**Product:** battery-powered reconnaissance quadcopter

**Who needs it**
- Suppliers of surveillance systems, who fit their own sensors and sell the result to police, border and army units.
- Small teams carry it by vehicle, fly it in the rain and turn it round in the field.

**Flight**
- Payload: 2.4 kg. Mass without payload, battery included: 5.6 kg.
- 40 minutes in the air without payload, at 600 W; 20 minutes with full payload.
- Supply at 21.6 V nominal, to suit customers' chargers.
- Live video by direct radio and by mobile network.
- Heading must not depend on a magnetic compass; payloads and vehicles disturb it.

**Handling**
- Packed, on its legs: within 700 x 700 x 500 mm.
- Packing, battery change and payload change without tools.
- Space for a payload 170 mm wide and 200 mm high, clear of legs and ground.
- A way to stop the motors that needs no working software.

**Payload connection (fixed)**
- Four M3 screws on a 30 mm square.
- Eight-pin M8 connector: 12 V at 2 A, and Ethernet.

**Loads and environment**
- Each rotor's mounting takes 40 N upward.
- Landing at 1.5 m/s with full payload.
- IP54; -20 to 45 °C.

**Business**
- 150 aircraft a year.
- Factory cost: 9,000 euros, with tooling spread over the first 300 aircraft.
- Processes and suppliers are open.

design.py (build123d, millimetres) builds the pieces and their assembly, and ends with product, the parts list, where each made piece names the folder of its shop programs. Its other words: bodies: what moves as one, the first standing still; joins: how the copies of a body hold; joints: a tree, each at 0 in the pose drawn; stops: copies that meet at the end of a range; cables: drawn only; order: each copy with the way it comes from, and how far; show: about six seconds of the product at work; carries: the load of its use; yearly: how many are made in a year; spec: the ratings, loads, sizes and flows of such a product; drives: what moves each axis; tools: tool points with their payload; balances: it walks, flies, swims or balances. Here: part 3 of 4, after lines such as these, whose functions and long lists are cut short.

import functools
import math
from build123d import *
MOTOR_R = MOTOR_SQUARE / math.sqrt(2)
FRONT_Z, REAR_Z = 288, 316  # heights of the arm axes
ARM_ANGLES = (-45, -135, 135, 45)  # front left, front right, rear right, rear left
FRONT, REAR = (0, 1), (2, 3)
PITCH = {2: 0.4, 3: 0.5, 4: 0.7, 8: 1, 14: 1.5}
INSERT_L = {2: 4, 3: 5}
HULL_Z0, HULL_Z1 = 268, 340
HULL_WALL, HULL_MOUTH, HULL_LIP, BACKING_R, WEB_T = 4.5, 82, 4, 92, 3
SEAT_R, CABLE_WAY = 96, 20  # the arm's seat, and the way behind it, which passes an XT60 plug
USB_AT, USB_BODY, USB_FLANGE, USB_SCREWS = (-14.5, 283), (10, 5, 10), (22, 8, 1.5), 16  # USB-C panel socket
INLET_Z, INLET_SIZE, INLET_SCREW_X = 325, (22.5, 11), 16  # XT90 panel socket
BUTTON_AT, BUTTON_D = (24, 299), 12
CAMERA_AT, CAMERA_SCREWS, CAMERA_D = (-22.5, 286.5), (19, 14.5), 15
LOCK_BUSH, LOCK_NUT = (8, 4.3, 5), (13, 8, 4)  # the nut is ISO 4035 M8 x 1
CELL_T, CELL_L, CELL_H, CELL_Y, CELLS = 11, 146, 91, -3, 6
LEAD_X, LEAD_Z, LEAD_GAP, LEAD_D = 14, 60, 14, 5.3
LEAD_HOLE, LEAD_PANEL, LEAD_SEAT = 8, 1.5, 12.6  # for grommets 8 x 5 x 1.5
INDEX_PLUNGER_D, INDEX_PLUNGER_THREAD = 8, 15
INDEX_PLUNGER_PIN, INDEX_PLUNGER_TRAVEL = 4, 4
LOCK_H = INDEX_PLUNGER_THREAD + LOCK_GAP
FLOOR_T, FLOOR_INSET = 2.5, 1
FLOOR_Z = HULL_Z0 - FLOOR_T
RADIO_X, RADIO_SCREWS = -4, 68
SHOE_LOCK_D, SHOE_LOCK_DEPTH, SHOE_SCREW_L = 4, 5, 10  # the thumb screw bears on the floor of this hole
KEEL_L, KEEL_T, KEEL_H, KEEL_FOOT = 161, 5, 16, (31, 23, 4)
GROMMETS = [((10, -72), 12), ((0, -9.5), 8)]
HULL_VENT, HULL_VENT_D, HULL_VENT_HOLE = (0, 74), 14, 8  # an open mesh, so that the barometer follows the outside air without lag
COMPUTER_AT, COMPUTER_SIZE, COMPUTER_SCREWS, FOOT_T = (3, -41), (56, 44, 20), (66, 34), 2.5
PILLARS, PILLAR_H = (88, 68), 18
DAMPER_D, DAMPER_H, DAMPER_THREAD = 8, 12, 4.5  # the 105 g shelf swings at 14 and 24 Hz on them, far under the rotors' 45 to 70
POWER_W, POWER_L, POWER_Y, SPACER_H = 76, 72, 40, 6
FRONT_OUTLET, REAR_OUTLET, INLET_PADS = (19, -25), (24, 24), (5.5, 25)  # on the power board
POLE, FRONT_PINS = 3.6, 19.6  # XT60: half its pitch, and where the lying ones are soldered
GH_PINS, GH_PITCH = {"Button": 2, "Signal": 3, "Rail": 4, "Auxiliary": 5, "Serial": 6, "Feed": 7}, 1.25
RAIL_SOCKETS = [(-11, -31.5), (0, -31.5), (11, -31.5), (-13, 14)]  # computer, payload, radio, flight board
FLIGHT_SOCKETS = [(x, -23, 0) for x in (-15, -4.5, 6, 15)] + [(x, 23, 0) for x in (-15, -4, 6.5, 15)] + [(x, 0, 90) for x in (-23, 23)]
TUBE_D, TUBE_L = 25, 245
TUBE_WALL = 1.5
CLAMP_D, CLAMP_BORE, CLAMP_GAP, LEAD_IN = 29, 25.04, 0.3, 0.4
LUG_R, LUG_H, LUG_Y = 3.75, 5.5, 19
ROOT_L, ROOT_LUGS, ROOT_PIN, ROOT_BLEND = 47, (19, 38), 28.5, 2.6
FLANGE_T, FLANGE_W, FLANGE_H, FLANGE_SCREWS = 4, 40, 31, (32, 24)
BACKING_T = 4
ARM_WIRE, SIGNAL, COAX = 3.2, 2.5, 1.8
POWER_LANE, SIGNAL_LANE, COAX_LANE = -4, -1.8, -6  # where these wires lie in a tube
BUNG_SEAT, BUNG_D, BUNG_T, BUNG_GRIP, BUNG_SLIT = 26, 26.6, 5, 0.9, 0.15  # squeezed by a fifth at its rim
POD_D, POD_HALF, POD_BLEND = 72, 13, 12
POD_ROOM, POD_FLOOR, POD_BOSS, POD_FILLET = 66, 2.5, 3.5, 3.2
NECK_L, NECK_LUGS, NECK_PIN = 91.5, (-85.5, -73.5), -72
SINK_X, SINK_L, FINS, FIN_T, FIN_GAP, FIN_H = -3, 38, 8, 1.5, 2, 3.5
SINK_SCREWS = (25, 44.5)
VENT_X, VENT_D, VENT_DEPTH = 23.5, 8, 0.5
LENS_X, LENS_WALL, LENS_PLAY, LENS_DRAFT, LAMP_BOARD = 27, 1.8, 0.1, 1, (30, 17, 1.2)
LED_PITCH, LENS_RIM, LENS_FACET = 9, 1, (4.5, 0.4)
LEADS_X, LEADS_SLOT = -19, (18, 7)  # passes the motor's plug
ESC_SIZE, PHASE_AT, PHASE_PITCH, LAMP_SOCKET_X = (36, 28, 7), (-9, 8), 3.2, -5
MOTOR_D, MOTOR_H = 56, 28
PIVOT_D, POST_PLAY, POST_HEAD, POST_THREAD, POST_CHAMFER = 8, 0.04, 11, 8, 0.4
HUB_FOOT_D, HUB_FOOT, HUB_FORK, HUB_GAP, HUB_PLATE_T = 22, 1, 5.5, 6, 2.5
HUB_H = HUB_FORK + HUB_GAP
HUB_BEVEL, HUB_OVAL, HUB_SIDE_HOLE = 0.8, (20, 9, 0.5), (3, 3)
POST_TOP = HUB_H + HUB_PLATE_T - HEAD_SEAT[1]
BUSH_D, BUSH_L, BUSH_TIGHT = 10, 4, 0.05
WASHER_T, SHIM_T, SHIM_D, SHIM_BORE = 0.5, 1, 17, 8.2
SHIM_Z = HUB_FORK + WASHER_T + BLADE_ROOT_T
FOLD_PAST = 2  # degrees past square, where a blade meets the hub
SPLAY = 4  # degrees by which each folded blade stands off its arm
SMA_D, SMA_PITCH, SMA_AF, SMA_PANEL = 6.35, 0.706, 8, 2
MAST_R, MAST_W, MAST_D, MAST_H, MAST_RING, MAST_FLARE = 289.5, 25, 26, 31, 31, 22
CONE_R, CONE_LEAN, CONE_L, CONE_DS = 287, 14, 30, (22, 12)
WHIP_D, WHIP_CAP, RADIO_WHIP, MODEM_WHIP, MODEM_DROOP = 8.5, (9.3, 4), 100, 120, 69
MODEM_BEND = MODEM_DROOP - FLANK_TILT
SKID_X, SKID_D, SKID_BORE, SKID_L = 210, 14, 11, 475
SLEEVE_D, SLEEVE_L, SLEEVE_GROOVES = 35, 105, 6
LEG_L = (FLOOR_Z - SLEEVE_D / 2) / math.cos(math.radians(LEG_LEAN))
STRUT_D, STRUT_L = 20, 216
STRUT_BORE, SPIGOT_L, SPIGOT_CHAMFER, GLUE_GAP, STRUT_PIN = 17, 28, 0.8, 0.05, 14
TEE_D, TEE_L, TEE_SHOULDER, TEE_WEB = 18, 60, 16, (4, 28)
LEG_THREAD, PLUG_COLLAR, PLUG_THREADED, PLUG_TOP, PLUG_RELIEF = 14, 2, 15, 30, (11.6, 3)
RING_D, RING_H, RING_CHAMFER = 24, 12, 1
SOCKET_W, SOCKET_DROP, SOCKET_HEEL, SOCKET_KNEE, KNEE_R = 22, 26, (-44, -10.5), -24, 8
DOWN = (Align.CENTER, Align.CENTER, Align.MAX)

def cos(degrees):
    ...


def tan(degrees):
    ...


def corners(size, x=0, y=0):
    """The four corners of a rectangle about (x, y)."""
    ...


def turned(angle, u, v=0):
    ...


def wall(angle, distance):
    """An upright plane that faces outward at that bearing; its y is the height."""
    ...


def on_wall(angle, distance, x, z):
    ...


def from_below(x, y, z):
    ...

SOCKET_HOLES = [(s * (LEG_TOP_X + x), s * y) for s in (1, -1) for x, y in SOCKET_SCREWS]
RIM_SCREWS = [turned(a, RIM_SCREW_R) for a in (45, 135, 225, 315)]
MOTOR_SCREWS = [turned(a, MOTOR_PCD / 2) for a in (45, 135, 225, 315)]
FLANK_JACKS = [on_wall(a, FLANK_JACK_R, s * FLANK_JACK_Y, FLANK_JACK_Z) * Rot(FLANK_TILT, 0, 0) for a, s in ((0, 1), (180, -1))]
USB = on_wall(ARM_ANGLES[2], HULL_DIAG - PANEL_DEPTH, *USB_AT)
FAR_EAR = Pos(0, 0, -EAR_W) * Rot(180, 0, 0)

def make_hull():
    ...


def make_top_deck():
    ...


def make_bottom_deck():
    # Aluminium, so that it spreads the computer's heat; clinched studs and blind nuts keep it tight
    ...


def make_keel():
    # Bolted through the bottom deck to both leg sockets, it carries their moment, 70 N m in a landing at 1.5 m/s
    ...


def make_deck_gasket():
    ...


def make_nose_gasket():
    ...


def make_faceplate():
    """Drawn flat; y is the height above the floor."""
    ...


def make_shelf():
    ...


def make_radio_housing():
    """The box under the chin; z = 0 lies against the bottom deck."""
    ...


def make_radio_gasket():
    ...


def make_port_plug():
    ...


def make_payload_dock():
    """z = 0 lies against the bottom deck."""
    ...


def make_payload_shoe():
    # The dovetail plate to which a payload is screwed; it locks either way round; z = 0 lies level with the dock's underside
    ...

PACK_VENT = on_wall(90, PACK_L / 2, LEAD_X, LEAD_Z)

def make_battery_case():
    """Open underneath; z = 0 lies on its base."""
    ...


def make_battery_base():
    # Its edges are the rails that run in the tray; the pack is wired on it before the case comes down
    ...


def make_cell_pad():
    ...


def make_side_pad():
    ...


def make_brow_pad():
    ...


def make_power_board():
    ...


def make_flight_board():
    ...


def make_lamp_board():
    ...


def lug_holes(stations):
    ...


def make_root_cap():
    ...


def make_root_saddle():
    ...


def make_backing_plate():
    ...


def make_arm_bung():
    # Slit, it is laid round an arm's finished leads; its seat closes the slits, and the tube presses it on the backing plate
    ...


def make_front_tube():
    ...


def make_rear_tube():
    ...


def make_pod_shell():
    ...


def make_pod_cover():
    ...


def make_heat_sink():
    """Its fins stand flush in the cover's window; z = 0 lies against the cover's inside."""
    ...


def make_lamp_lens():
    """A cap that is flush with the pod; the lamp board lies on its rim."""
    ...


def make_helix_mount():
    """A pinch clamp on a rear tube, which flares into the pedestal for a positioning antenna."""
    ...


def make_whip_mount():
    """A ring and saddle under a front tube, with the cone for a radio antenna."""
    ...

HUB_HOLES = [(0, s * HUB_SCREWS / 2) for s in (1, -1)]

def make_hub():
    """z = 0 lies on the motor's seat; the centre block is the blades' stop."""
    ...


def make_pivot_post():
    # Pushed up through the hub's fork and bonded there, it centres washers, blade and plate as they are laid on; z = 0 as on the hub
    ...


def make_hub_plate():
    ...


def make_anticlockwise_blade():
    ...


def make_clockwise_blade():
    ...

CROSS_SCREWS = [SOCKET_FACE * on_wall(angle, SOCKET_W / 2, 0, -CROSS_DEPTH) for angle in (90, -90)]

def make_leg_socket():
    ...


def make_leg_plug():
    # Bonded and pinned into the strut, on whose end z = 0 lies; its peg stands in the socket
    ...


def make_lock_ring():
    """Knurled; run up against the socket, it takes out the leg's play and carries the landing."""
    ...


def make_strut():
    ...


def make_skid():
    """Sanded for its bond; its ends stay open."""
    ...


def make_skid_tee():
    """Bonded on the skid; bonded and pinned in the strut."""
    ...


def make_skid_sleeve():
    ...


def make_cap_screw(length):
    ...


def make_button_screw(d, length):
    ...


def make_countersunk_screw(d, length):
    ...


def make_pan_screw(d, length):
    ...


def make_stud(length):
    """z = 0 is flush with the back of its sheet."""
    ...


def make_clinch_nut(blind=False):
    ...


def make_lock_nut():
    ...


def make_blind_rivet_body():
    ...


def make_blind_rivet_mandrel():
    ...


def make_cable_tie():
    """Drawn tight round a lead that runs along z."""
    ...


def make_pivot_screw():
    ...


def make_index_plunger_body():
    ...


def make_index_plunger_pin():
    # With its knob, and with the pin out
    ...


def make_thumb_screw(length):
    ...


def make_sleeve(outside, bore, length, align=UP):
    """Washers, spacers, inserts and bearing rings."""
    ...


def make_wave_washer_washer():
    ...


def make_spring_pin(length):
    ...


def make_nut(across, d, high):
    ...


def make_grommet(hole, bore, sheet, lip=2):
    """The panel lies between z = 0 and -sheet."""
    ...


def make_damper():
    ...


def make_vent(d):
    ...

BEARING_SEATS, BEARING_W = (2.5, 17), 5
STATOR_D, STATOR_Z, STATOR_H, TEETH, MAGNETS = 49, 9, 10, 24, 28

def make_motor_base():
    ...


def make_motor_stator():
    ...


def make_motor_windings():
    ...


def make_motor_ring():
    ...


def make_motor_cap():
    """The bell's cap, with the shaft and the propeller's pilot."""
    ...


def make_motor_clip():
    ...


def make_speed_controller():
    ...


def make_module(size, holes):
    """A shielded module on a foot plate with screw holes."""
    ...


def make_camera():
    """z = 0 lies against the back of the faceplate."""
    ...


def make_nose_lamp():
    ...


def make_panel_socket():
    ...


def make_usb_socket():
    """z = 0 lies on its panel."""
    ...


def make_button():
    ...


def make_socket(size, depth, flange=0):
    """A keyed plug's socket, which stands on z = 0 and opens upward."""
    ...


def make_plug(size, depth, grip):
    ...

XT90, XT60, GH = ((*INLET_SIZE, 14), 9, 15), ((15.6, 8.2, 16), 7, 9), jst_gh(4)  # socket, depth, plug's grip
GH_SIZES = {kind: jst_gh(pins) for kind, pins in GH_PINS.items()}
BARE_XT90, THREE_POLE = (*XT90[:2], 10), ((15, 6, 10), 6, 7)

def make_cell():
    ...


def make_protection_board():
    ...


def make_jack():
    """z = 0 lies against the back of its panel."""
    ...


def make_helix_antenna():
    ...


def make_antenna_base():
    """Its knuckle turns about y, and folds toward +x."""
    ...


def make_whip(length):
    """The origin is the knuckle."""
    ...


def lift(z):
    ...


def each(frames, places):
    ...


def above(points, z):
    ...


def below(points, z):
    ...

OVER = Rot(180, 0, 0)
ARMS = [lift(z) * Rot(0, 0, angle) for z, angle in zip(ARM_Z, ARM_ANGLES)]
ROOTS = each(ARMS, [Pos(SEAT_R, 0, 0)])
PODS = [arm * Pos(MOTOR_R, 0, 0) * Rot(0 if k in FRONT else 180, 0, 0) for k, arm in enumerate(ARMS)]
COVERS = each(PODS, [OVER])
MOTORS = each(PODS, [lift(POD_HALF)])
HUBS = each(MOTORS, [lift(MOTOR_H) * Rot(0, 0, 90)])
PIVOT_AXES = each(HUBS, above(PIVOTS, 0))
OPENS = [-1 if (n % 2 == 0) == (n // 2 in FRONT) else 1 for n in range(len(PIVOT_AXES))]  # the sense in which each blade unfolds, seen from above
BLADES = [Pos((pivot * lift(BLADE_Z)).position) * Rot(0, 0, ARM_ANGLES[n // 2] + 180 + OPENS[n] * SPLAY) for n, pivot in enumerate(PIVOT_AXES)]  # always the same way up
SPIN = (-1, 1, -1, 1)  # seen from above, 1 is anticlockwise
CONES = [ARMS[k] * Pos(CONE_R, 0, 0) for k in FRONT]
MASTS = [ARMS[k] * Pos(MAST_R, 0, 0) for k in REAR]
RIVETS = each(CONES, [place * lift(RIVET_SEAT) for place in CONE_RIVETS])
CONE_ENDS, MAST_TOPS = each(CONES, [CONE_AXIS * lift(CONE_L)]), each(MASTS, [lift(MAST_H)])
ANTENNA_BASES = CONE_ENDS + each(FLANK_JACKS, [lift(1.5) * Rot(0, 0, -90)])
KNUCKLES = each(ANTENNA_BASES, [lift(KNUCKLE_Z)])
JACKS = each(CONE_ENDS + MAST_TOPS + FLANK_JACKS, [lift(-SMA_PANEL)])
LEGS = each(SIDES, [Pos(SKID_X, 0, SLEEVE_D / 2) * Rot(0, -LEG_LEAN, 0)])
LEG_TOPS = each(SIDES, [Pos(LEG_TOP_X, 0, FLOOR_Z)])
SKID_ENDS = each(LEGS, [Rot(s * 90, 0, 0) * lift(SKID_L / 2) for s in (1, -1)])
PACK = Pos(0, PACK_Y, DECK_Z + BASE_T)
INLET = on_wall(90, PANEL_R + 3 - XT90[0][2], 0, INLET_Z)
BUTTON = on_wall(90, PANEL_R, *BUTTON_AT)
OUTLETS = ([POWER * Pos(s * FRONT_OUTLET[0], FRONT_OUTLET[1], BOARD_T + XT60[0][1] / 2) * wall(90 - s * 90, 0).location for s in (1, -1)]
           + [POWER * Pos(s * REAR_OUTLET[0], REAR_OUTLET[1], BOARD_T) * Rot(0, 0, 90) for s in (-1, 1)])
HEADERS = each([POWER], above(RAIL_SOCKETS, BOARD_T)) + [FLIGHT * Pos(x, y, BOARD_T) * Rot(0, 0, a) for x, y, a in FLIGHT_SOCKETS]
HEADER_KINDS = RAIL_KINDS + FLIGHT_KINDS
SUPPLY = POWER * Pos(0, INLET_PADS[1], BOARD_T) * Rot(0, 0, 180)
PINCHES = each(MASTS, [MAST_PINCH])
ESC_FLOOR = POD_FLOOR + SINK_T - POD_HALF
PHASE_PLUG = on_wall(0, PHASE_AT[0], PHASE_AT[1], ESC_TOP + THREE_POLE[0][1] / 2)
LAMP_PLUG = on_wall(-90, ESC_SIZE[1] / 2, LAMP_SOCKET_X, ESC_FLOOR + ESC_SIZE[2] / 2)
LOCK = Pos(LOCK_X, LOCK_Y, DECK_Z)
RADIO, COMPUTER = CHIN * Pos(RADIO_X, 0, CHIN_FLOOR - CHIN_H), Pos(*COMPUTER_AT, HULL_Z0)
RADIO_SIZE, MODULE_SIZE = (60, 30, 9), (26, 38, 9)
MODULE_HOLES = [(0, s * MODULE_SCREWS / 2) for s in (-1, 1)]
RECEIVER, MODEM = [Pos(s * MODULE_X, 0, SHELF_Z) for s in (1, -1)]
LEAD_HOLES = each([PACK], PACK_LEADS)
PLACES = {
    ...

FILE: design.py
    "Plunger body": [LOCK * lift(LOCK_H)],
    "Plunger pin": [LOCK * lift(LOCK_H)],
    "Root cap": ROOTS,
    "Root saddle": each(ROOTS, [OVER]),
    "Root screw": each(ROOTS, above(lug_holes(ROOT_LUGS), LUG_H)),
    "Root pin": each(ROOTS, [Pos(ROOT_PIN, 0, CLAMP_D / 2 - 4)]),
    "Flange screw": each(ROOTS, [on_wall(0, FLANGE_T, x, z) for x, z in corners(FLANGE_SCREWS)]),
    "Backing plate": each(ARMS, [on_wall(0, BACKING_R - BACKING_T, 0, 0)]),
    "Arm bung": each(PODS, [wall(0, (BACKING_R + SEAT_R - BUNG_T) / 2 - MOTOR_R).location]),
    "Front tube": [ARMS[k] * Pos(SEAT_R, 0, 0) for k in FRONT],
    "Rear tube": [ARMS[k] * Pos(SEAT_R, 0, 0) for k in REAR],
    "Pod shell": PODS,
    "Pod cover": COVERS,
    "Neck screw": each(PODS, above(lug_holes(NECK_LUGS), LUG_H)),
    "Neck pin": each(PODS, [Pos(NECK_PIN, 0, CLAMP_D / 2 - 4)]),
    "Rim screw": each(COVERS, above(RIM_SCREWS, POD_HALF)),
    "Heat sink": each(COVERS, [lift(POD_HALF - POD_FLOOR)]),
    "Heat sink screw": each(COVERS, above(corners(SINK_SCREWS), POD_HALF)),
    "Speed controller": each(PODS, [Pos(SINK_X, 0, ESC_FLOOR)]),
    "Phase socket": each(PODS, [PHASE_PLUG]),
    "Phase plug": each(PODS, [PHASE_PLUG]),
    "Lamp socket": each(PODS, [LAMP_PLUG]),
    "Lamp plug": each(PODS, [LAMP_PLUG]),
    "Vent": [COVERS[k] * Pos(VENT_X, 0, POD_HALF - VENT_DEPTH) for k in REAR] + [PACK * PACK_VENT],
    "Hull vent": [from_below(*HULL_VENT, FLOOR_Z)],
    "Lamp lens": PODS,
    "Lamp board": each(PODS, [wall(0, LENS_X - LAMP_BOARD[2]).location]),
    "Motor screw": each(PODS, below(MOTOR_SCREWS, POD_HALF - POD_FLOOR)),
    "Motor base": MOTORS,
    "Motor stator": MOTORS,
    "Motor windings": MOTORS,
    "Motor outer race": each(MOTORS, [lift(z) for z in BEARING_SEATS]),
    "Motor inner race": each(MOTORS, [lift(z) for z in BEARING_SEATS]),
    "Motor ring": MOTORS,
    "Motor cap": MOTORS,
    "Motor clip": each(MOTORS, [lift(BEARING_SEATS[0] - 0.7)]),
    "Hub": HUBS,
    "Hub plate": each(HUBS, [lift(HUB_H)]),
    "Hub screw": each(HUBS, above(HUB_HOLES, HUB_H + HUB_PLATE_T - HUB_OVAL[2])),
    "Pivot post": PIVOT_AXES,
    "Pivot screw": each(PIVOT_AXES, [lift(POST_TOP)]),
    "Blade bush": BLADES,
    "Blade washer": each(PIVOT_AXES, [lift(HUB_FORK)]),
    "Blade shim": each(PIVOT_AXES, [lift(SHIM_Z)]),
    "Wave washer": each(PIVOT_AXES, [lift(SHIM_Z + SHIM_T)]),
    "Clockwise blade": [place for n, place in enumerate(BLADES) if SPIN[n // 2] < 0],
    "Anticlockwise blade": [place for n, place in enumerate(BLADES) if SPIN[n // 2] > 0],
    "Whip mount": CONES,
    "Mount rivet": RIVETS,
    "Rivet mandrel": RIVETS,
    "Helix mount": MASTS,
    "Pinch washer": PINCHES,
    "Pinch screw": each(PINCHES, [lift(WASHER_T)]),
    "Pinch insert": each(PINCHES, [FAR_EAR]),
    "Antenna jack": JACKS,
    "Jack nut": FLANK_JACKS,
    "Helix antenna": MAST_TOPS,
    "Radio antenna base": ANTENNA_BASES[:2],
    "Radio antenna whip": KNUCKLES[:2],
    "Modem antenna base": ANTENNA_BASES[2:],
    "Modem antenna whip": each(KNUCKLES[2:], [Rot(0, MODEM_BEND, 0)]),
    "Leg socket": LEG_TOPS,
    "Socket screw": above(SOCKET_HOLES, HULL_Z0 + KEEL_FOOT[2]),
    "Cross screw": each(LEG_TOPS, CROSS_SCREWS),
    "Leg plug": each(LEGS, [lift(TEE_SHOULDER + STRUT_L)]),
    "Lock ring": each(LEGS, [lift(LEG_L - SOCKET_DROP - RING_H)]),
    "Strut": each(LEGS, [lift(TEE_SHOULDER)]),
    "Strut pin": each(LEGS, [on_wall(0, -STRUT_D / 2, 0, TEE_SHOULDER + z) for z in (STRUT_PIN, STRUT_L - STRUT_PIN)]),
    "Skid tee": LEGS,
    "Skid": LEGS,
    "Skid sleeve": each(SKID_ENDS, [lift(-SLEEVE_L / 2)]),
}


def copies(name, shape):
    return [place * shape for place in PLACES[name]]


if __name__ == "__main__":
    insert, washer, pin = make_sleeve(4, 3, INSERT_L[3], DOWN), make_sleeve(7, 3.2, WASHER_T), make_spring_pin(4)
    button_8, button_12 = make_button_screw(3, 8), make_button_screw(3, 12)
    assembly = Compound(children=[
        *copies("Hull", make_hull()),  # Hull
        *copies("Top deck", make_top_deck()),  # Top deck
        *copies("Bottom deck", make_bottom_deck()),  # Bottom deck
        *copies("Keel", make_keel()),  # Keel
        *copies("Deck gasket", make_deck_gasket()),  # Deck gasket
        *copies("Hull insert", insert),  # Hull insert
        *copies("Nose insert", make_sleeve(3, 2, INSERT_L[2], DOWN)),  # Nose insert
        *copies("Service insert", make_sleeve(3, 2, INSERT_L[2], DOWN)),  # Service insert
        *copies("Service socket", make_usb_socket()),  # Service socket
        *copies("Service screw", make_pan_screw(2, 5)),  # Service screw
        *copies("Lock bush", make_sleeve(*LOCK_BUSH, DOWN)),  # Lock bush

        *copies("Brow pad", make_brow_pad()),  # Brow pad
        *copies("Lid washer", washer),  # Lid washer
        *copies("Lid screw", button_12),  # Lid screw
        *copies("Stud", make_stud(10)),  # Stud
        *copies("Long stud", make_stud(15)),  # Long stud
        *copies("Blind nut", make_clinch_nut(blind=True)),  # Blind nut
        *copies("Lock nut", make_lock_nut()),  # Lock nut
        *copies("Deck screw", button_8),  # Deck screw
        *copies("Nose gasket", make_nose_gasket()),  # Nose gasket
        *copies("Faceplate", make_faceplate()),  # Faceplate
        *copies("Faceplate screw", make_pan_screw(2, 6)),  # Faceplate screw
        *copies("Camera", make_camera()),  # Camera
        *copies("Camera screw", make_pan_screw(2, 5)),  # Camera screw
        *copies("Nose lamp", make_nose_lamp()),  # Nose lamp
        *copies("Radio housing", make_radio_housing()),  # Radio housing
        *copies("Radio gasket", make_radio_gasket()),  # Radio gasket
        *copies("Housing screw", make_countersunk_screw(3, 30)),  # Housing screw
        *copies("Port plug", make_port_plug()),  # Port plug
        *copies("Panel socket", make_panel_socket()),  # Panel socket
        *copies("Mesh radio", make_module(RADIO_SIZE, [(s * RADIO_SCREWS / 2, 0) for s in (-1, 1)])),  # Mesh radio
        *copies("Payload dock", make_payload_dock()),  # Payload dock
        *copies("Dock screw", button_8),  # Dock screw
        *copies("Stop screw", button_8),  # Stop screw
        *copies("Payload shoe", make_payload_shoe()),  # Payload shoe
        *copies("Payload thumb screw", make_thumb_screw(SHOE_SCREW_L)),  # Payload thumb screw
        *copies("Radio grommet", make_grommet(GROMMETS[0][1], 8, FLOOR_T, lip=1)),  # Radio grommet
        *copies("Payload grommet", make_grommet(GROMMETS[1][1], 5, FLOOR_T)),  # Payload grommet
        *copies("Computer", make_module(COMPUTER_SIZE, corners(COMPUTER_SCREWS))),  # Computer
        *copies("Receiver", make_module(MODULE_SIZE, MODULE_HOLES)),  # Receiver
        *copies("Modem", make_module(MODULE_SIZE, MODULE_HOLES)),  # Modem
        *copies("Module screw", make_button_screw(3, 6)),  # Module screw
        *copies("Pillar", make_sleeve(6, 3, PILLAR_H)),  # Pillar
        *copies("Pillar screw", make_button_screw(3, 6)),  # Pillar screw
        *copies("Shelf", make_shelf()),  # Shelf
        *copies("Shelf nut", make_clinch_nut()),  # Shelf nut
        *copies("Spacer", make_sleeve(6, 3.2, SPACER_H)),  # Spacer
        *copies("Power board", make_power_board()),  # Power board
        *copies("Power board washer", washer),  # Power board washer
        *copies("Supply socket", make_socket(*BARE_XT90[:2])),  # Supply socket
        *copies("Supply plug", make_plug(*BARE_XT90)),  # Supply plug
        *copies("Arm socket", make_socket(*XT60[:2])),  # Arm socket
        *copies("Arm plug", make_plug(*XT60)),  # Arm plug
        *copies("Button socket", make_socket(*GH_SIZES["Button"][:2])),  # Button socket
        *copies("Button plug", make_plug(*GH_SIZES["Button"])),  # Button plug
        *copies("Signal socket", make_socket(*GH_SIZES["Signal"][:2])),  # Signal socket
        *copies("Signal plug", make_plug(*GH_SIZES["Signal"])),  # Signal plug
        *copies("Rail socket", make_socket(*GH_SIZES["Rail"][:2])),  # Rail socket
        *copies("Rail plug", make_plug(*GH_SIZES["Rail"])),  # Rail plug
        *copies("Auxiliary socket", make_socket(*GH_SIZES["Auxiliary"][:2])),  # Auxiliary socket
        *copies("Auxiliary plug", make_plug(*GH_SIZES["Auxiliary"])),  # Auxiliary plug
        *copies("Serial socket", make_socket(*GH_SIZES["Serial"][:2])),  # Serial socket
        *copies("Serial plug", make_plug(*GH_SIZES["Serial"])),  # Serial plug
        *copies("Feed socket", make_socket(*GH_SIZES["Feed"][:2])),  # Feed socket
        *copies("Feed plug", make_plug(*GH_SIZES["Feed"])),  # Feed plug
        *copies("Damper", make_damper()),  # Damper
        *copies("Flight board", make_flight_board()),  # Flight board
        *copies("Flight board screw", button_12),  # Flight board screw
        *copies("Battery socket", make_socket(*XT90[:2], INLET_SCREW_X)),  # Battery socket
        *copies("Battery plug", make_plug(*XT90)),  # Battery plug
        *copies("Inlet screw", button_8),  # Inlet screw
        *copies("Safety button", make_button()),  # Safety button
        *copies("Button nut", make_nut(14, BUTTON_D, 2)),  # Button nut
        *copies("Battery case", make_battery_case()),  # Battery case
        *copies("Battery base", make_battery_base()),  # Battery base
        *copies("Battery insert", insert),  # Battery insert
        *copies("Battery screw", make_countersunk_screw(3, 8)),  # Battery screw
        *copies("Cell", make_cell()),  # Cell
        *copies("Cell pad", make_cell_pad()),  # Cell pad
        *copies("Side pad", make_side_pad()),  # Side pad
        *copies("Protection board", make_protection_board()),  # Protection board
        *copies("Lead grommet", make_grommet(LEAD_HOLE, 5, LEAD_PANEL)),  # Lead grommet
        *copies("Lead tie", make_cable_tie()),  # Lead tie
        *copies("Plunger nut", make_nut(*LOCK_NUT)),  # Plunger nut
        *copies("Plunger body", make_index_plunger_body()),  # Plunger body
        *copies("Plunger pin", make_index_plunger_pin()),  # Plunger pin
        *copies("Root cap", make_root_cap()),  # Root cap
        *copies("Root saddle", make_root_saddle()),  # Root saddle
        *copies("Root screw", make_cap_screw(10)),  # Root screw
        *copies("Root pin", pin),  # Root pin
        *copies("Flange screw", make_cap_screw(12)),  # Flange screw
        *copies("Backing plate", make_backing_plate()),  # Backing plate
        *copies("Arm bung", make_arm_bung()),  # Arm bung
        *copies("Front tube", make_front_tube()),  # Front tube
        *copies("Rear tube", make_rear_tube()),  # Rear tube
        *copies("Pod shell", make_pod_shell()),  # Pod shell
        *copies("Pod cover", make_pod_cover()),  # Pod cover
        *copies("Neck screw", make_cap_screw(10)),  # Neck screw
        *copies("Neck pin", pin),  # Neck pin
        *copies("Rim screw", make_countersunk_screw(3, 20)),  # Rim screw
        *copies("Heat sink", make_heat_sink()),  # Heat sink
        *copies("Heat sink screw", make_countersunk_screw(3, 6)),  # Heat sink screw
        *copies("Speed controller", make_speed_controller()),  # Speed controller
        *copies("Phase socket", make_socket(*THREE_POLE[:2])),  # Phase socket
        *copies("Phase plug", make_plug(*THREE_POLE)),  # Phase plug
        *copies("Lamp socket", make_socket(*GH[:2])),  # Lamp socket
        *copies("Lamp plug", make_plug(*GH)),  # Lamp plug
        *copies("Vent", make_vent(VENT_D)),  # Vent
        *copies("Hull vent", make_vent(HULL_VENT_D)),  # Hull vent
        *copies("Lamp lens", make_lamp_lens()),  # Lamp lens
        *copies("Lamp board", make_lamp_board()),  # Lamp board
        *copies("Motor screw", make_cap_screw(6)),  # Motor screw
        *copies("Motor base", make_motor_base()),  # Motor base
        *copies("Motor stator", make_motor_stator()),  # Motor stator
        *copies("Motor windings", make_motor_windings()),  # Motor windings
        *copies("Motor outer race", make_sleeve(15, 9, BEARING_W)),  # Motor outer race
        *copies("Motor inner race", make_sleeve(8.9, 6, BEARING_W)),  # Motor inner race
        *copies("Motor ring", make_motor_ring()),  # Motor ring
        *copies("Motor cap", make_motor_cap()),  # Motor cap
        *copies("Motor clip", make_motor_clip()),  # Motor clip
        *copies("Hub", make_hub()),  # Hub
        *copies("Hub plate", make_hub_plate()),  # Hub plate
        *copies("Hub screw", make_button_screw(3, 18)),  # Hub screw
        *copies("Pivot post", make_pivot_post()),  # Pivot post
        *copies("Pivot screw", make_pivot_screw()),  # Pivot screw
        *copies("Blade bush", make_sleeve(BUSH_D, PIVOT_D, BUSH_L, Align.CENTER)),  # Blade bush
        *copies("Blade washer", make_sleeve(SHIM_D, SHIM_BORE, WASHER_T)),  # Blade washer
        *copies("Blade shim", make_sleeve(SHIM_D, SHIM_BORE, SHIM_T)),  # Blade shim
        *copies("Wave washer", make_wave_washer_washer()),  # Wave washer
        *copies("Clockwise blade", make_clockwise_blade()),  # Clockwise blade
        *copies("Anticlockwise blade", make_anticlockwise_blade()),  # Anticlockwise blade
        *copies("Whip mount", make_whip_mount()),  # Whip mount
        *copies("Mount rivet", make_blind_rivet_body()),  # Mount rivet
        *copies("Rivet mandrel", make_blind_rivet_mandrel()),  # Rivet mandrel
        *copies("Helix mount", make_helix_mount()),  # Helix mount
        *copies("Pinch washer", washer),  # Pinch washer
        *copies("Pinch screw", button_12),  # Pinch screw
        *copies("Pinch insert", make_sleeve(4, 3, 4, DOWN)),  # Pinch insert
        *copies("Antenna jack", make_jack()),  # Antenna jack
        *copies("Jack nut", make_nut(SMA_AF, SMA_D, 1.5)),  # Jack nut
        *copies("Helix antenna", make_helix_antenna()),  # Helix antenna
        *copies("Radio antenna base", make_antenna_base()),  # Radio antenna base
        *copies("Radio antenna whip", make_whip(RADIO_WHIP)),  # Radio antenna whip
        *copies("Modem antenna base", make_antenna_base()),  # Modem antenna base
        *copies("Modem antenna whip", make_whip(MODEM_WHIP)),  # Modem antenna whip
        *copies("Leg socket", make_leg_socket()),  # Leg socket
        *copies("Socket screw", make_button_screw(4, 12)),  # Socket screw
        *copies("Cross screw", make_countersunk_screw(4, 10)),  # Cross screw
        *copies("Leg plug", make_leg_plug()),  # Leg plug
        *copies("Lock ring", make_lock_ring()),  # Lock ring
        *copies("Strut", make_strut()),  # Strut
        *copies("Strut pin", make_spring_pin(STRUT_D)),  # Strut pin
        *copies("Skid tee", make_skid_tee()),  # Skid tee
        *copies("Skid", make_skid()),  # Skid
        *copies("Skid sleeve", make_skid_sleeve()),  # Skid sleeve
    ])


# ---------------------------------------------------------------- product
def named(name, *numbers):
    """Copies of a piece by their index in PLACES; all of them if none is given."""
    return [f"{name}-{n + 1}" for n in (numbers or range(len(PLACES[name])))]


def share(name, k, parts=4):
    """The copies that belong to arm k (or to leg k of two)."""
    count = len(PLACES[name]) // parts
    return named(name, *range(k * count, (k + 1) * count))


def point(frame, x=0, y=0, z=0):
    return [round(v, 3) for v in (frame * Pos(x, y, z)).position]


def way(frame, x=0, y=0, z=1):
    return [round(v, 6) for v in (frame * Pos(x, y, z)).position - frame.position]


def made(name, material, finish, **more):
    return {name: {"folder": name.lower().replace(" ", "_"), "material": material, "finish": finish, **more}}


def bought(name, what, material=None, finish=None, grams=None, **more):
    return {name: {"bought": what, **{k: v for k, v in (("material", material), ("finish", finish), ("grams", grams)) if v}, **more}}


def thread(male, d, start, end, pitch=None):
    return {"male": male, "d": d, "pitch": pitch or PITCH[d], "from": list(start), "to": list(end)}


def along_z(male, d, z0, z1, points=((0, 0),), pitch=None):
    return [thread(male, d, (x, y, z0), (x, y, z1), pitch) for x, y in points]


def gh_pair(kind):
    pins = GH_PINS[kind]
    return {**bought(f"{kind} socket", f"JST GH board socket, {pins} pins", "nylon", "white plastic", pins / 20),
            **bought(f"{kind} plug", f"JST GH plug, {pins} pins", "nylon", "white plastic", pins / 40)}


def screws(what, *names, finish="stainless steel"):
    return {name: {"bought": what, "material": "stainless steel A2", "finish": finish} for name in names}


AL, AL_HARD = "aluminium 6061-T6", "aluminium 7075-T6"
COMPOSITE = "PA6-GF30"
FOAM = "foam"  # closed-cell EPDM, and soft polyurethane beside the cells
CARBON_TUBE = "roll-wrapped carbon fibre tube {} x {}, twill, cut to {}"
GREY, ANODISED, CARBON, BLACK, BRIGHT = "#45474b plastic", "#34363a anodised aluminium", "#2e3034 plastic", "black plastic", "aluminium"
MOTOR = "brushless outrunner motor 5010, 300 KV, 25.2 V 30 A, sealed bearings"
RADIO_ANTENNA, MODEM_ANTENNA = "swivel dipole antenna 2.4 GHz with friction hinge, SMA", "swivel dipole antenna LTE with friction hinge, SMA"
PLUNGER = "index plunger M8x1, pin 4, travel 4, no rest position"
SHORT_PIN, RIVET = "slotted spring pin ISO 8752 3 x 4", "blind rivet 2.4 x 6, dome, aluminium, grip 2 to 4"
SMA_SOCKET = along_z(False, SMA_D, 0, 7.5, pitch=SMA_PITCH)

PIECES = {
    **made("Hull", "PA12", GREY), **made("Top deck", "PA12", GREY), **made("Bottom deck", AL, ANODISED), **made("Deck gasket", FOAM, "black foam"),
    **made("Faceplate", AL, "#55575b anodised aluminium"), **made("Radio housing", AL, "#55575b anodised aluminium"), **made("Port plug", "silicone", "white silicone"),
    **made("Nose gasket", FOAM, "black foam"), **made("Radio gasket", FOAM, "black foam"), **made("Arm bung", "silicone", "white silicone"),
    **made("Payload dock", AL, ANODISED), **made("Payload shoe", AL, ANODISED), **made("Shelf", AL, BRIGHT), **made("Keel", AL_HARD, BRIGHT), **made("Brow pad", FOAM, "black foam"),
    **made("Power board", "FR4", "green"), **made("Flight board", "FR4", "green"), **made("Lamp board", "FR4", "black"),
    **made("Battery case", "PA12", "#262628 plastic"), **made("Battery base", "PA12", "#262628 plastic"), **made("Cell pad", FOAM, "black foam"), **made("Side pad", FOAM, "black foam"),
    **made("Root cap", AL, ANODISED), **made("Root saddle", AL, ANODISED), **made("Backing plate", AL, BRIGHT),
    **made("Pod shell", AL, ANODISED), **made("Pod cover", AL, ANODISED), **made("Heat sink", AL, "black anodised aluminium"), **made("Lamp lens", "PC", "clear"),
    **made("Hub", AL_HARD, BRIGHT), **made("Hub plate", AL_HARD, BRIGHT), **made("Pivot post", "stainless steel 303", "stainless steel"),
    **made("Clockwise blade", COMPOSITE, "#232324 plastic"), **made("Anticlockwise blade", COMPOSITE, "#232324 plastic"),
    **made("Whip mount", "PA12", CARBON), **made("Helix mount", "PA12", CARBON),
    **made("Leg socket", AL, ANODISED), **made("Leg plug", AL_HARD, ANODISED, threads=along_z(True, LEG_THREAD, PLUG_COLLAR + PLUG_RELIEF[1], PLUG_THREADED)),
    **made("Lock ring", AL, ANODISED, threads=along_z(False, LEG_THREAD, 0, RING_H)),
    **made("Skid tee", AL, ANODISED), **made("Skid sleeve", FOAM, "#484743 foam"),

    # Stock tube, 1.55 g/cm3, which its supplier cuts and drills
    **bought("Front tube", CARBON_TUBE.format(TUBE_D, round(TUBE_D - 2 * TUBE_WALL), TUBE_L), "carbon fibre", CARBON, 42),
    **bought("Rear tube", CARBON_TUBE.format(TUBE_D, round(TUBE_D - 2 * TUBE_WALL), TUBE_L), "carbon fibre", CARBON, 42),
    **bought("Strut", CARBON_TUBE.format(STRUT_D, STRUT_BORE, STRUT_L), "carbon fibre", CARBON, 29),
    **bought("Skid", CARBON_TUBE.format(SKID_D, SKID_BORE, SKID_L), "carbon fibre", CARBON, 42),
    **bought("Motor base", MOTOR, "aluminium 7075", BRIGHT, 24, threads=along_z(False, 3, 0, 4.5, MOTOR_SCREWS)),
    **bought("Motor stator", MOTOR, "electrical steel", "steel", 48), **bought("Motor windings", MOTOR, "copper", "copper", 34),
    **bought("Motor outer race", MOTOR, "bearing steel", "steel", 2.8), **bought("Motor inner race", MOTOR, "bearing steel", "steel", 1.1),
    **bought("Motor ring", MOTOR, "steel and neodymium magnets", "#3a3b3e paint", 40), **bought("Motor clip", MOTOR, "spring steel", "blackened steel", 0.3),
    **bought("Motor cap", MOTOR, "aluminium and steel", BRIGHT, 22, threads=along_z(False, 3, MOTOR_H, MOTOR_H - 5, [turned(90, *at) for at in HUB_HOLES])),
    **bought("Speed controller", "potted brushless speed controller 25.2 V 40 A, phase current limited to 30 A, with 5 V lamp output", "epoxy", BLACK, 18),
    **bought("Vent", "adhesive vent 8 mm, membrane on a polyester backing", "polyester", "grey plastic", 0.05),
    **bought("Hull vent", "adhesive vent 14 mm, opening 8, water-repellent woven mesh, 21 um pores, 160 Pa s/m, IP54", "polyester", "grey plastic", 0.08),
    **bought("Cell", "lithium-ion pouch cell 3.6 V 22 Ah, 11 x 91 x 146", "lithium-ion cell", "#b9bcc0 plastic", 335),
    **bought("Protection board", "6S battery protection board 25.2 V 120 A, with balancer, fuse and thermistor", "FR4", "#1f5c3a plastic", 38),
    **bought("Computer", "image computer module 12 V 10 W, with heat spreader", "aluminium", "#2b4f7a paint", 85),
    **bought("Mesh radio", "mesh radio module 2.4 GHz, 12 V 5 W", "aluminium", "nickel", 27),
    **bought("Receiver", "dual-antenna satellite receiver module 5 V 1 W", "aluminium", "nickel", 16),
    **bought("Modem", "LTE category 4 modem module 5 V 2 W, with serial port and USB 2.0", "aluminium", "nickel", 16),
    **bought("Camera", "sealed board camera with dome and face seal, 5 V 1 W", "aluminium and glass", BLACK, 10, threads=along_z(False, 2, 0, -4, corners(CAMERA_SCREWS))),
    **bought("Nose lamp", "LED 5", finish="clear"),
    **bought("Panel socket", "sealed panel socket M8, 8 pins, 30 V 1.5 A a pin", "brass", "blackened steel", 3, threads=along_z(True, 8, 0, -8)),
    **bought("Service socket", "sealed USB-C panel socket with face seal, 5 V", "nylon", BLACK, 2),
    **bought("Safety button", "sealed safety button M12 x 0.75 with short body, latching, normally closed, 24 V 1 A", "stainless steel", "stainless steel", 5, threads=along_z(True, BUTTON_D, 0, -10, pitch=0.75)),
    **bought("Button nut", "panel nut M12 x 0.75", "brass", "nickel", 1, threads=along_z(False, BUTTON_D, 0, 2, pitch=0.75)),
    **bought("Battery socket", "XT90 panel socket 90 A, 120 A peak", "nylon", "#d9a514 plastic", 10), **bought("Battery plug", "XT90 anti-spark plug 90 A, 120 A peak", "nylon", "#d9a514 plastic", 9),
    **bought("Supply socket", "XT90 board socket 90 A, 120 A peak", "nylon", "#d9a514 plastic", 7), **bought("Supply plug", "XT90 plug 90 A, 120 A peak", "nylon", "#d9a514 plastic", 7),
    **bought("Phase socket", "sealed keyed socket, 3 poles, 40 A", "nylon", BLACK, 1.5), **bought("Phase plug", "sealed keyed plug, 3 poles, 40 A", "nylon", BLACK, 1.5),
    **bought("Lamp socket", "JST GH board socket, 4 pins", "nylon", "white plastic", 0.2), **bought("Lamp plug", "JST GH plug, 4 pins", "nylon", "white plastic", 0.1),
    **bought("Arm socket", "XT60 board socket 60 A", "nylon", "#d9a514 plastic", 3.5), **bought("Arm plug", "XT60 plug 60 A", "nylon", "#d9a514 plastic", 3.5),
    **gh_pair("Button"), **gh_pair("Signal"), **gh_pair("Rail"), **gh_pair("Auxiliary"), **gh_pair("Serial"), **gh_pair("Feed"),
    **bought("Antenna jack", "sealed SMA bulkhead jack with O-ring, for RG178", "brass", "gold", 2.5, threads=along_z(True, SMA_D, 0, 9, pitch=SMA_PITCH)),
    **bought("Jack nut", "SMA panel nut 1/4-36", "brass", "gold", 0.3, threads=along_z(False, SMA_D, 0, 1.5, pitch=SMA_PITCH)),
    **bought("Helix antenna", "multiband helical satellite antenna, SMA", "polycarbonate", "#2a2b2d plastic", 19, threads=SMA_SOCKET),
    **bought("Radio antenna base", RADIO_ANTENNA, "nylon", "#2a2b2d plastic", 3, threads=SMA_SOCKET), **bought("Radio antenna whip", RADIO_ANTENNA, "nylon", "#2a2b2d plastic", 6),
    **bought("Modem antenna base", MODEM_ANTENNA, "nylon", "#2a2b2d plastic", 3, threads=SMA_SOCKET), **bought("Modem antenna whip", MODEM_ANTENNA, "nylon", "#2a2b2d plastic", 7),
    **bought("Damper", "silicone gel damper standoff M3, 8 x 12, 0.6 N/mm along and 0.2 across", "steel in silicone rubber", "black rubber", 1.3,
             threads=along_z(True, 3, 0, -DAMPER_THREAD) + along_z(False, 3, DAMPER_H, DAMPER_H - DAMPER_THREAD)),
    **bought("Pillar", "aluminium round spacer M3 x 18, threaded, outside 6", "aluminium", "#a02020 paint", 1.1, threads=along_z(False, 3, 0, PILLAR_H)),
    **bought("Spacer", "aluminium round spacer M3 x 6, plain, outside 6", "aluminium", BRIGHT, 0.33),
    **bought("Radio grommet", "rubber grommet for a 12 mm hole, bore 8, flange 14, 2.5 mm panel", "rubber EPDM", "black rubber", 0.7, flexible=True),
    **bought("Payload grommet", "rubber grommet for an 8 mm hole, 8 x 5, 2.5 mm panel", "rubber EPDM", "black rubber", 0.5, flexible=True),
    **bought("Lead grommet", "rubber grommet for an 8 mm hole, 8 x 5, 1.5 mm panel", "rubber EPDM", "black rubber", 0.5, flexible=True),
    **bought("Lead tie", "cable tie 2.5 x 100, nylon, 80 N", "nylon", BLACK, 0.3, flexible=True),
    **bought("Plunger body", PLUNGER, "zinc steel", "zinc steel", 6, threads=along_z(True, INDEX_PLUNGER_D, -1, -INDEX_PLUNGER_THREAD)),
    **bought("Plunger pin", PLUNGER, "steel pin, blackened, with a pa6 knob", "black", 6),
    **bought("Lock bush", "stainless round spacer M4 x 5, bore 4.3, outside 8", "stainless steel 303", "stainless steel", 1.4),
    **bought("Payload thumb screw", "knurled thumb screw M3 x 10, with collar, head 12 x 7.5, locking patch", "stainless steel 303", "stainless steel", 3.7, threads=along_z(True, 3, 0, -10)),
    **bought("Pivot screw", "wafer head socket screw M4 x 6, head 10 x 1.5, locking patch", "stainless steel", "stainless steel", 1.4, threads=along_z(True, 4, 0, -6)),
    **bought("Blade bush", "sintered bronze bush 8 x 10 x 4", "sintered bronze", "bronze", 0.75),
    **bought("Blade washer", "propeller pivot washer, PTFE, 8.2 x 17 x 0.5", "PTFE", BLACK, 0.2), **bought("Blade shim", "shim washer 8.2 x 17 x 1", "stainless steel A2", "stainless steel", 1.4),
    # 1.08 high when free, 53 N/mm
    **bought("Wave washer", "wave spring washer 8 x 14 x 0.15, for 8 mm shaft, 25 N", "stainless spring steel 301", "stainless steel", 0.119, flexible=True),
    **bought("Hull insert", "INSERT M3x5"), **bought("Battery insert", "INSERT M3x5"), **bought("Pinch insert", "INSERT M3x4"),
    **bought("Nose insert", "INSERT M2x4"), **bought("Service insert", "INSERT M2x4"),
    **bought("Root pin", SHORT_PIN, "stainless spring steel 301", "stainless steel", 0.13), **bought("Neck pin", SHORT_PIN, "stainless spring steel 301", "stainless steel", 0.13),
    **bought("Strut pin", "slotted spring pin ISO 8752 3 x 20", "stainless spring steel 301", "stainless steel", 0.66),
    **bought("Mount rivet", RIVET, "aluminium AlMg3.5", BRIGHT, 0.08, set=True), **bought("Rivet mandrel", RIVET, "mild steel", "zinc steel", 0.1),
    **bought("Blind nut", "blind self-clinching nut M3", "stainless steel", "stainless steel", 0.7, threads=along_z(False, 3, -0.9, 5.5)),
    **screws("CLINCH M3", "Shelf nut"), **screws("STUD M3x10", "Stud"), **screws("STUD M3x15", "Long stud"), **screws("ISO10511 M3", "Lock nut"), **screws("ISO4035 M8x1", "Plunger nut"),
    **screws("ISO7089 M3", "Power board washer", "Lid washer", "Pinch washer"), **screws("ISO7380 M3x6", "Module screw", "Pillar screw"),
    **screws("ISO7380 M3x8", "Deck screw", "Dock screw", "Stop screw", "Inlet screw"), **screws("ISO7380 M3x12", "Lid screw", "Pinch screw", "Flight board screw"),
    **screws("ISO7380 M3x18", "Hub screw"), **screws("ISO7380 M4x12", "Socket screw"),
    **screws("ISO4762 M3x6", "Motor screw"), **screws("ISO4762 M3x10", "Root screw", "Neck screw"), **screws("ISO4762 M3x12", "Flange screw"),
    **screws("ISO10642 M3x6", "Heat sink screw"), **screws("ISO10642 M3x8", "Battery screw"), **screws("ISO10642 M3x20", "Rim screw"),
    **screws("ISO10642 M3x30", "Housing screw"), **screws("ISO10642 M4x10", "Cross screw"),
    **screws("ISO7045 M2x5", "Camera screw", "Service screw"), **screws("ISO7045 M2x6", "Faceplate screw"),
}

ARM_NAMES = ("front left", "front right", "rear right", "rear left")
TUBES = named("Front tube") + named("Rear tube")
BLADE_COPIES = [f"{'Anticlockwise' if SPIN[n // 2] > 0 else 'Clockwise'} blade-{n // 4 * 2 + n % 2 + 1}" for n in range(8)]
BLADE_NAMES = [f"{ARM_NAMES[n // 2]} blade {n % 2 + 1}" for n in range(8)]
ROTOR_NAMES = [f"{name} rotor" for name in ARM_NAMES]
WHIP_NAMES = [f"{side} {kind} antenna" for kind in ("radio", "modem") for side in ("left", "right")]
BASES, WHIPS = named("Radio antenna base") + named("Modem antenna base"), named("Radio antenna whip") + named("Modem antenna whip")
MOUNTS = named("Whip mount") + named("Helix mount")
GH_SOCKETS, GH_PLUGS = [[f"{kind} {half}-{HEADER_KINDS[:n + 1].count(kind)}" for n, kind in enumerate(HEADER_KINDS)] for half in ("socket", "plug")]
MOTOR_FIXED = ("Motor base", "Motor stator", "Motor windings", "Motor outer race")
MOTOR_TURNING = ("Motor cap", "Motor ring", "Motor inner race", "Motor clip")
PROPELLER = ("Hub", "Hub plate", "Hub screw", "Pivot post", "Pivot screw", "Blade washer", "Blade shim", "Wave washer")


def of_arm(k, *names):
    return [copy for name in names for copy in share(name, k)]


def pairs(first, second, how):
    """Joins each of the first copies to its one of the second."""
    return [[copy, second[n * len(second) // len(first)], how] for n, copy in enumerate(first)]


# Every screw in aluminium is set with medium threadlocker, which also seals its thread
JOINS = [
    # The knurled inserts are melted in, and studs and nuts are clinched, not just pressed
    *pairs(named("Hull insert") + named("Nose insert") + named("Service insert"), named("Hull"), "press"),
    *pairs(named("Battery insert"), named("Battery case"), "press"), *pairs(named("Pinch insert"), named("Helix mount"), "press"), *pairs(named("Shelf nut"), named("Shelf"), "press"),
    *pairs(named("Stud")[:-2] + named("Long stud") + named("Blind nut"), named("Bottom deck"), "press"), *pairs(named("Stud")[-2:], named("Radio housing"), "press"),
    # Retaining compound keeps a post from turning and water out of its seat, and leaves the 7075 unstressed; its head and screw hold it captive
    *pairs(named("Pivot post"), named("Hub"), "glue"),
    # Bushes, spring pins and soft pieces
    *pairs(named("Blade bush"), BLADE_COPIES, "press"),
    *pairs(named("Root pin"), named("Root cap"), "press"), *pairs(named("Neck pin"), named("Pod shell"), "press"), *pairs(named("Strut pin"), named("Strut"), "press"),
    *pairs(named("Strut pin", 0, 2), named("Skid tee"), "press"), *pairs(named("Strut pin", 1, 3), named("Leg plug"), "press"),
    *pairs(named("Port plug"), named("Radio housing"), "press"), *pairs(named("Arm bung"), named("Hull"), "press"),
    *pairs(named("Skid sleeve"), named("Skid"), "press"),
    *pairs(named("Radio grommet") + named("Payload grommet"), named("Bottom deck"), "snap"), *pairs(named("Lead grommet"), named("Battery base"), "snap"),
    # Split clamps, whose screws are drawn to 0.2 N m so that they crush no tube
    *pairs(named("Root cap"), TUBES, "clamp"), *pairs(named("Pod shell"), TUBES, "clamp"),
    *pairs(named("Helix mount"), named("Rear tube"), "clamp"),
    # Bonds; the controller's conducts heat, its sockets are potted in, and vents and pads are self-adhesive
    *pairs(named("Whip mount"), named("Front tube"), "glue"), *pairs(named("Skid tee"), named("Strut"), "glue"), *pairs(named("Skid tee"), named("Skid"), "glue"),
    *pairs(named("Leg plug"), named("Strut"), "glue"), *pairs(named("Phase socket"), named("Speed controller"), "glue"), *pairs(named("Lamp socket"), named("Speed controller"), "glue"),
    *pairs(named("Backing plate"), named("Hull"), "glue"), *pairs(named("Lamp lens"), named("Pod shell"), "glue"), *pairs(named("Lamp board"), named("Lamp lens"), "glue"),
    *pairs(named("Speed controller"), named("Heat sink"), "glue"), *pairs(named("Antenna jack", 0, 1, 2, 3), MOUNTS, "glue"), *pairs(named("Nose lamp"), named("Faceplate"), "glue"),
    *pairs(named("Vent"), named("Pod cover", *REAR) + ["Battery case-1"], "glue"), ["Hull vent-1", "Bottom deck-1", "glue"],
    *pairs(["Brow pad-1", "Lock bush-1"], named("Top deck"), "glue"),
    # The cells are taped face to face and only the middle pair to the base, so that the stack can swell both ways
    *pairs(named("Cell", 2, 3), named("Battery base"), "glue"), *pairs(named("Cell")[1:], named("Cell")[:-1], "glue"),
    ["Cell pad-1", "Cell-3", "glue"], *pairs(named("Side pad"), named("Cell", CELLS - 1, 0), "glue"),
    # These are bedded in flange sealant, and their screws hold them
    *pairs(named("Leg socket") + named("Payload dock"), named("Bottom deck"), "glue"), ["Battery socket-1", "Hull-1", "glue"], ["Battery case-1", "Battery base-1", "glue"],
    *pairs(named("Cell"), named("Protection board"), "solder"),
    *pairs(named("Supply socket") + named("Arm socket") + GH_SOCKETS[:4], named("Power board"), "solder"), *pairs(GH_SOCKETS[4:], named("Flight board"), "solder"),
    # Plugs hold by their contact springs, the GH plugs by a latch too, and come out by hand
    *[join for kind in ("Battery", "Supply", "Arm", "Phase", *GH_PINS, "Lamp") for join in pairs(named(f"{kind} plug"), named(f"{kind} socket"), "press")],
]

KNUCKLE_RANGES = [(0, 90)] * 2 + [(-MODEM_BEND, 90 - MODEM_BEND)] * 2
BLADE_RANGE, BLADE_OPEN = (-FOLD_PAST - SPLAY, 180 + FOLD_PAST - SPLAY), 90 - SPLAY
JOINTS = [
    *[{"name": name, "type": "hinge", "on": "frame", "moves": name, "at": point(MOTORS[k]), "axis": [0, 0, SPIN[k]]} for k, name in enumerate(ROTOR_NAMES)],
    *[{"name": name, "type": "hinge", "on": ROTOR_NAMES[n // 2], "moves": name, "at": point(BLADES[n]), "axis": [0, 0, OPENS[n]],
       "range": list(BLADE_RANGE), "holds_by": [f"Blade shim-{n + 1}", BLADE_COPIES[n]]} for n, name in enumerate(BLADE_NAMES)],
    *[{"name": name, "type": "hinge", "on": "frame", "moves": name, "at": point(KNUCKLES[n]), "axis": way(KNUCKLES[n], 0, 1, 0), "range": list(KNUCKLE_RANGES[n]),
       "holds_by": [BASES[n], WHIPS[n]]} for n, name in enumerate(WHIP_NAMES)],
    {"name": "battery lock", "type": "slide", "on": "frame", "moves": "battery lock", "at": point(LOCK, z=LOCK_H), "axis": [0, 0, 1], "range": [0, INDEX_PLUNGER_TRAVEL]},
]
STOPS = [
    *[{"joint": name, "at": end, "between": [BLADE_COPIES[n], f"Hub-{n // 2 + 1}"]} for n, name in enumerate(BLADE_NAMES) for end in BLADE_RANGE],
    *[{"joint": name, "at": end, "between": [WHIPS[n], BASES[n]]} for n, name in enumerate(WHIP_NAMES) for end in KNUCKLE_RANGES[n]],
]


def cable(d, colour, *route):
    """A cable along straights between the corners of its route, with round bends."""
    spots = [Vector(*p) for p in route]
    runs = [(b - a).normalized() for a, b in zip(spots, spots[1:])]
    through = [(spots[0], runs[0])]
    for corner, before, after in zip(spots[1:], runs, runs[1:]):
        lead = 3.3 * d * tan(before.get_angle(after) / 2)
        through += [(corner - before * lead, before), (corner + after * lead, after)]
    through.append((spots[-1], runs[-1]))
    return {"d": d, "finish": f"{colour} rubber", "through": [["frame", [round(v, 2) for v in p], [round(v, 4) for v in run]] for p, run in through]}


def plug_top(n):
    return point(HEADERS[n], z=GH[0][2] + GH[2])


def raised(spot, z):
    return [spot[0], spot[1], z]


def in_arm(k, radius, across, height):
    """A point in arm k; height counts toward the motor."""
    return point(PODS[k], radius - MOTOR_R, across, height)


ESC_END = MOTOR_R + SINK_X - ESC_SIZE[0] / 2
LOOM_Z, LOW_LOOM_Z = 329, 293
PHASE, THIN = 2.4, 1.5


def pod_cables(pod):
    """The motor's and the lamp's leads lie in loops, so that the cover lifts far enough to unplug them."""
    wires, z, lamp_z = [], PHASE_PLUG.position.Z, LAMP_PLUG.position.Z
    for y in (-PHASE_PITCH, 0, PHASE_PITCH):
        loop = [(LEADS_X, y, POD_HALF + STATOR_Z - 4), (LEADS_X, y, z), (20 - y, y - 21, z), (20 - y, PHASE_AT[1] - y, z)]
        wires.append(cable(PHASE, "black", *[point(pod, *at) for at in loop], point(pod * PHASE_PLUG, -y, 0, THREE_POLE[0][2] + THREE_POLE[2])))
    loop = [(LENS_X - LAMP_BOARD[2], -LED_PITCH / 2), (19, -LED_PITCH / 2), (19, -16), (9, -27), (LAMP_SOCKET_X, -27)]
    return wires + [cable(THIN, "white", *[point(pod, *at, lamp_z) for at in loop], point(pod * LAMP_PLUG, z=GH[0][2] + GH[2]))]

def arm_cables(k):
    s, wires = math.copysign(1, cos(ARM_ANGLES[k])), pod_cables(PODS[k])
    for pole, colour in ((-1, "black"), (1, "red")):
        start = point(OUTLETS[k], pole * POLE, 0, XT60[0][2] + XT60[2])
        if k in FRONT:
            entry = in_arm(k, 83 + s * pole * POLE * tan(22.5), pole * POLE, POWER_LANE)
            route = [start, (s * 49, start[1], start[2]), (s * 68 + pole * POLE, start[1], HULL_Z0 + KEEL_H + 5), entry]
        else:
            entry = in_arm(k, 76, s * pole * -POLE, POWER_LANE)
            route = [start, raised(start, entry[2]), entry]
        wires.append(cable(ARM_WIRE, colour, *route, in_arm(k, ESC_END, pole * POLE if k in FRONT else s * pole * -POLE, POWER_LANE)))
    plug = plug_top((7, 4, 8, 11)[k])
    drop = [in_arm(k, 66, 0, LOOM_Z - FRONT_Z), in_arm(k, 69, 0, SIGNAL_LANE)] if k in FRONT else [in_arm(k, 56, -8, REAR_Z - LOOM_Z), in_arm(k, 72, 0, SIGNAL_LANE)]
    wires.append(cable(SIGNAL, "grey", plug, raised(plug, LOOM_Z), *drop, in_arm(k, ESC_END, 0, SIGNAL_LANE)))
    jack = point(JACKS[k], z=-7)
    if k in FRONT:
        foot = (GROMMETS[0][0][0] + s * 2.4, GROMMETS[0][0][1], point(RADIO, z=RADIO_SIZE[2])[2])
        turn = in_arm(k, CONE_R - COAX_LANE * tan(CONE_LEAN), 0, COAX_LANE)
        wires.append(cable(COAX, "brown", jack, turn, in_arm(k, 78, 0, COAX_LANE), (s * 42, -68, FRONT_Z + COAX_LANE), raised(foot, FRONT_Z + COAX_LANE), foot))
    else:
        foot, high = point(RECEIVER, s * 6, 14, MODULE_SIZE[2]), REAR_Z - COAX_LANE
        across = [in_arm(k, 70, 0, COAX_LANE)] if s > 0 else [in_arm(k, 48, 0, COAX_LANE), (foot[0], 34, high)]
        wires.append(cable(COAX, "brown", jack, in_arm(k, MAST_R, 0, COAX_LANE), *across, raised(foot, high), foot))
    return wires


def hop(d, colour, start, end, z=LOOM_Z):
    return cable(d, colour, start, raised(start, z), raised(end, z), end)


def body_cables():
    wires = []
    for n, (s, colour) in enumerate(((1, "black"), (-1, "red"))):
        inner, outer, hole = point(INLET, s * -INLET_PADS[0]), point(INLET, s * -INLET_PADS[0], 0, XT90[0][2] + XT90[2]), LEAD_HOLES[n]
        plug = point(SUPPLY, s * -INLET_PADS[0], 0, BARE_XT90[0][2] + BARE_XT90[2])
        wires.append(cable(LEAD_D, colour, point(hole, z=-9), point(hole, z=50), [outer[0], point(hole, z=50)[1], outer[2]], outer))
        wires.append(cable(LEAD_D, colour, inner, raised(plug, inner[2]), plug))
    for n, y in ((4, -14), (5, 14)):
        jack, foot, high = point(JACKS[n], z=-7), point(MODEM, -4, y, MODULE_SIZE[2]), 334 if y < 0 else 322
        bend = point(JACKS[n], z=-22)
        wires.append(cable(COAX, "brown", jack, bend, (bend[0], y, high), raised(foot, high), foot))
    (gx, gy), (px, py) = GROMMETS[0][0], GROMMETS[1][0]
    radio_top, (dock_y, dock_z) = point(RADIO, z=RADIO_SIZE[2])[2], point(PLACES["Panel socket"][1], z=-8)[1:]
    side = COMPUTER_AT[0] - COMPUTER_SIZE[0] / 2
    front, rear = [COMPUTER_AT[1] + s * COMPUTER_SIZE[1] / 2 for s in (-1, 1)]
    video, video_y = point(MODEM, 8, -MODULE_SIZE[1] / 2, 5), COMPUTER_AT[1] - 6  # the modem's USB port, and where its lead drops past the shelf
    button, camera, service = point(BUTTON, z=-14), point(PLACES["Camera"][0], z=-12), point(PLACES["Panel socket"][0], z=-8)
    wires += [
        cable(THIN, "red", plug_top(0), raised(plug_top(0), LOW_LOOM_Z), (RAIL_SOCKETS[0][0], rear - 8, LOW_LOOM_Z), (RAIL_SOCKETS[0][0], rear - 8, HULL_Z0 + COMPUTER_SIZE[2])),
        cable(2, "red", plug_top(1), raised(plug_top(1), LOW_LOOM_Z), (px + 1.2, py, LOW_LOOM_Z), (px + 1.2, py, dock_z), (px + 1.2, dock_y, dock_z)),
        cable(2, "blue", (px - 1.2, rear, 280), (px - 1.2, py, 280), (px - 1.2, py, dock_z), (px - 1.2, dock_y, dock_z)),
        cable(THIN, "blue", point(USB, z=-USB_BODY[2]), point(USB, z=-20), (-52, 45, LOW_LOOM_Z), (-52, -10, LOW_LOOM_Z), (-52, COMPUTER_AT[1], USB_AT[1]), (side, COMPUTER_AT[1], USB_AT[1])),
        hop(SIGNAL, "red", plug_top(2), (gx, gy + 2.3, radio_top), LOW_LOOM_Z),
        hop(SIGNAL, "red", plug_top(3), plug_top(9)),
        hop(SIGNAL, "blue", plug_top(5), (FLIGHT_SOCKETS[1][0], front + 8, HULL_Z0 + COMPUTER_SIZE[2])),
        hop(SIGNAL, "blue", plug_top(12), point(MODEM, 4, 0, MODULE_SIZE[2])),
        cable(THIN, "blue", video, (video[0], video_y, video[2]), (video[0], video_y, USB_AT[1]), (side, video_y, USB_AT[1])),
        hop(SIGNAL, "blue", plug_top(13), point(RECEIVER, -4, 0, MODULE_SIZE[2])),
        cable(2, "blue", (gx + 8, front, 278), (gx + 8, gy - 2.3, 278), (gx, gy - 2.3, HULL_Z0 + 3), (gx, gy - 2.3, radio_top)),
        cable(SIGNAL, "blue", camera, (camera[0], front, camera[2])),
        cable(THIN, "blue", service, (service[0], service[1] + 10, service[2]), (point(RADIO, RADIO_SIZE[0] / 2)[0], service[1] + 10, service[2])),
        cable(THIN, "white", button, (button[0], 75, button[2]), (button[0], 75, LOOM_Z + 4), raised(plug_top(10), LOOM_Z + 4), plug_top(10)),
    ]
    for lamp, y in zip(PLACES["Nose lamp"], (-79, -76)):
        legs = point(lamp, z=-4)
        wires.append(cable(THIN, "white", legs, (0, y, legs[2]), (0, y, LOOM_Z), raised(plug_top(6), LOOM_Z), plug_top(6)))
    return wires


def put(copies, frame=Pos(), travel=20, x=0, y=0, z=1):
    return {"put": list(copies), "from": way(frame, x, y, z), "travel": travel}


def drive(name, numbers=None, travel=15, z=1):
    """Screws and the like come in along their own axis; those that lie parallel share a step."""
    steps = {}
    for n in range(len(PLACES[name])) if numbers is None else numbers:
        steps.setdefault(tuple(round(v, 3) for v in way(PLACES[name][n])), []).append(n)
    return [put(named(name, *some), PLACES[name][some[0]], travel, z=z) for some in steps.values()]


def drive_on(name, k, parts=4, **how):
    count = len(PLACES[name]) // parts
    return drive(name, range(k * count, (k + 1) * count), **how)


def thread_in(copy, *moves):
    """A piece that comes round a corner: the moves lead from its place outward."""
    return {"put": [copy], "path": [[round(v, 3) for v in move] for move in moves]}


def group(name, first, *steps):
    return {"group": name, "steps": [{"put": list(first)}, *steps]}
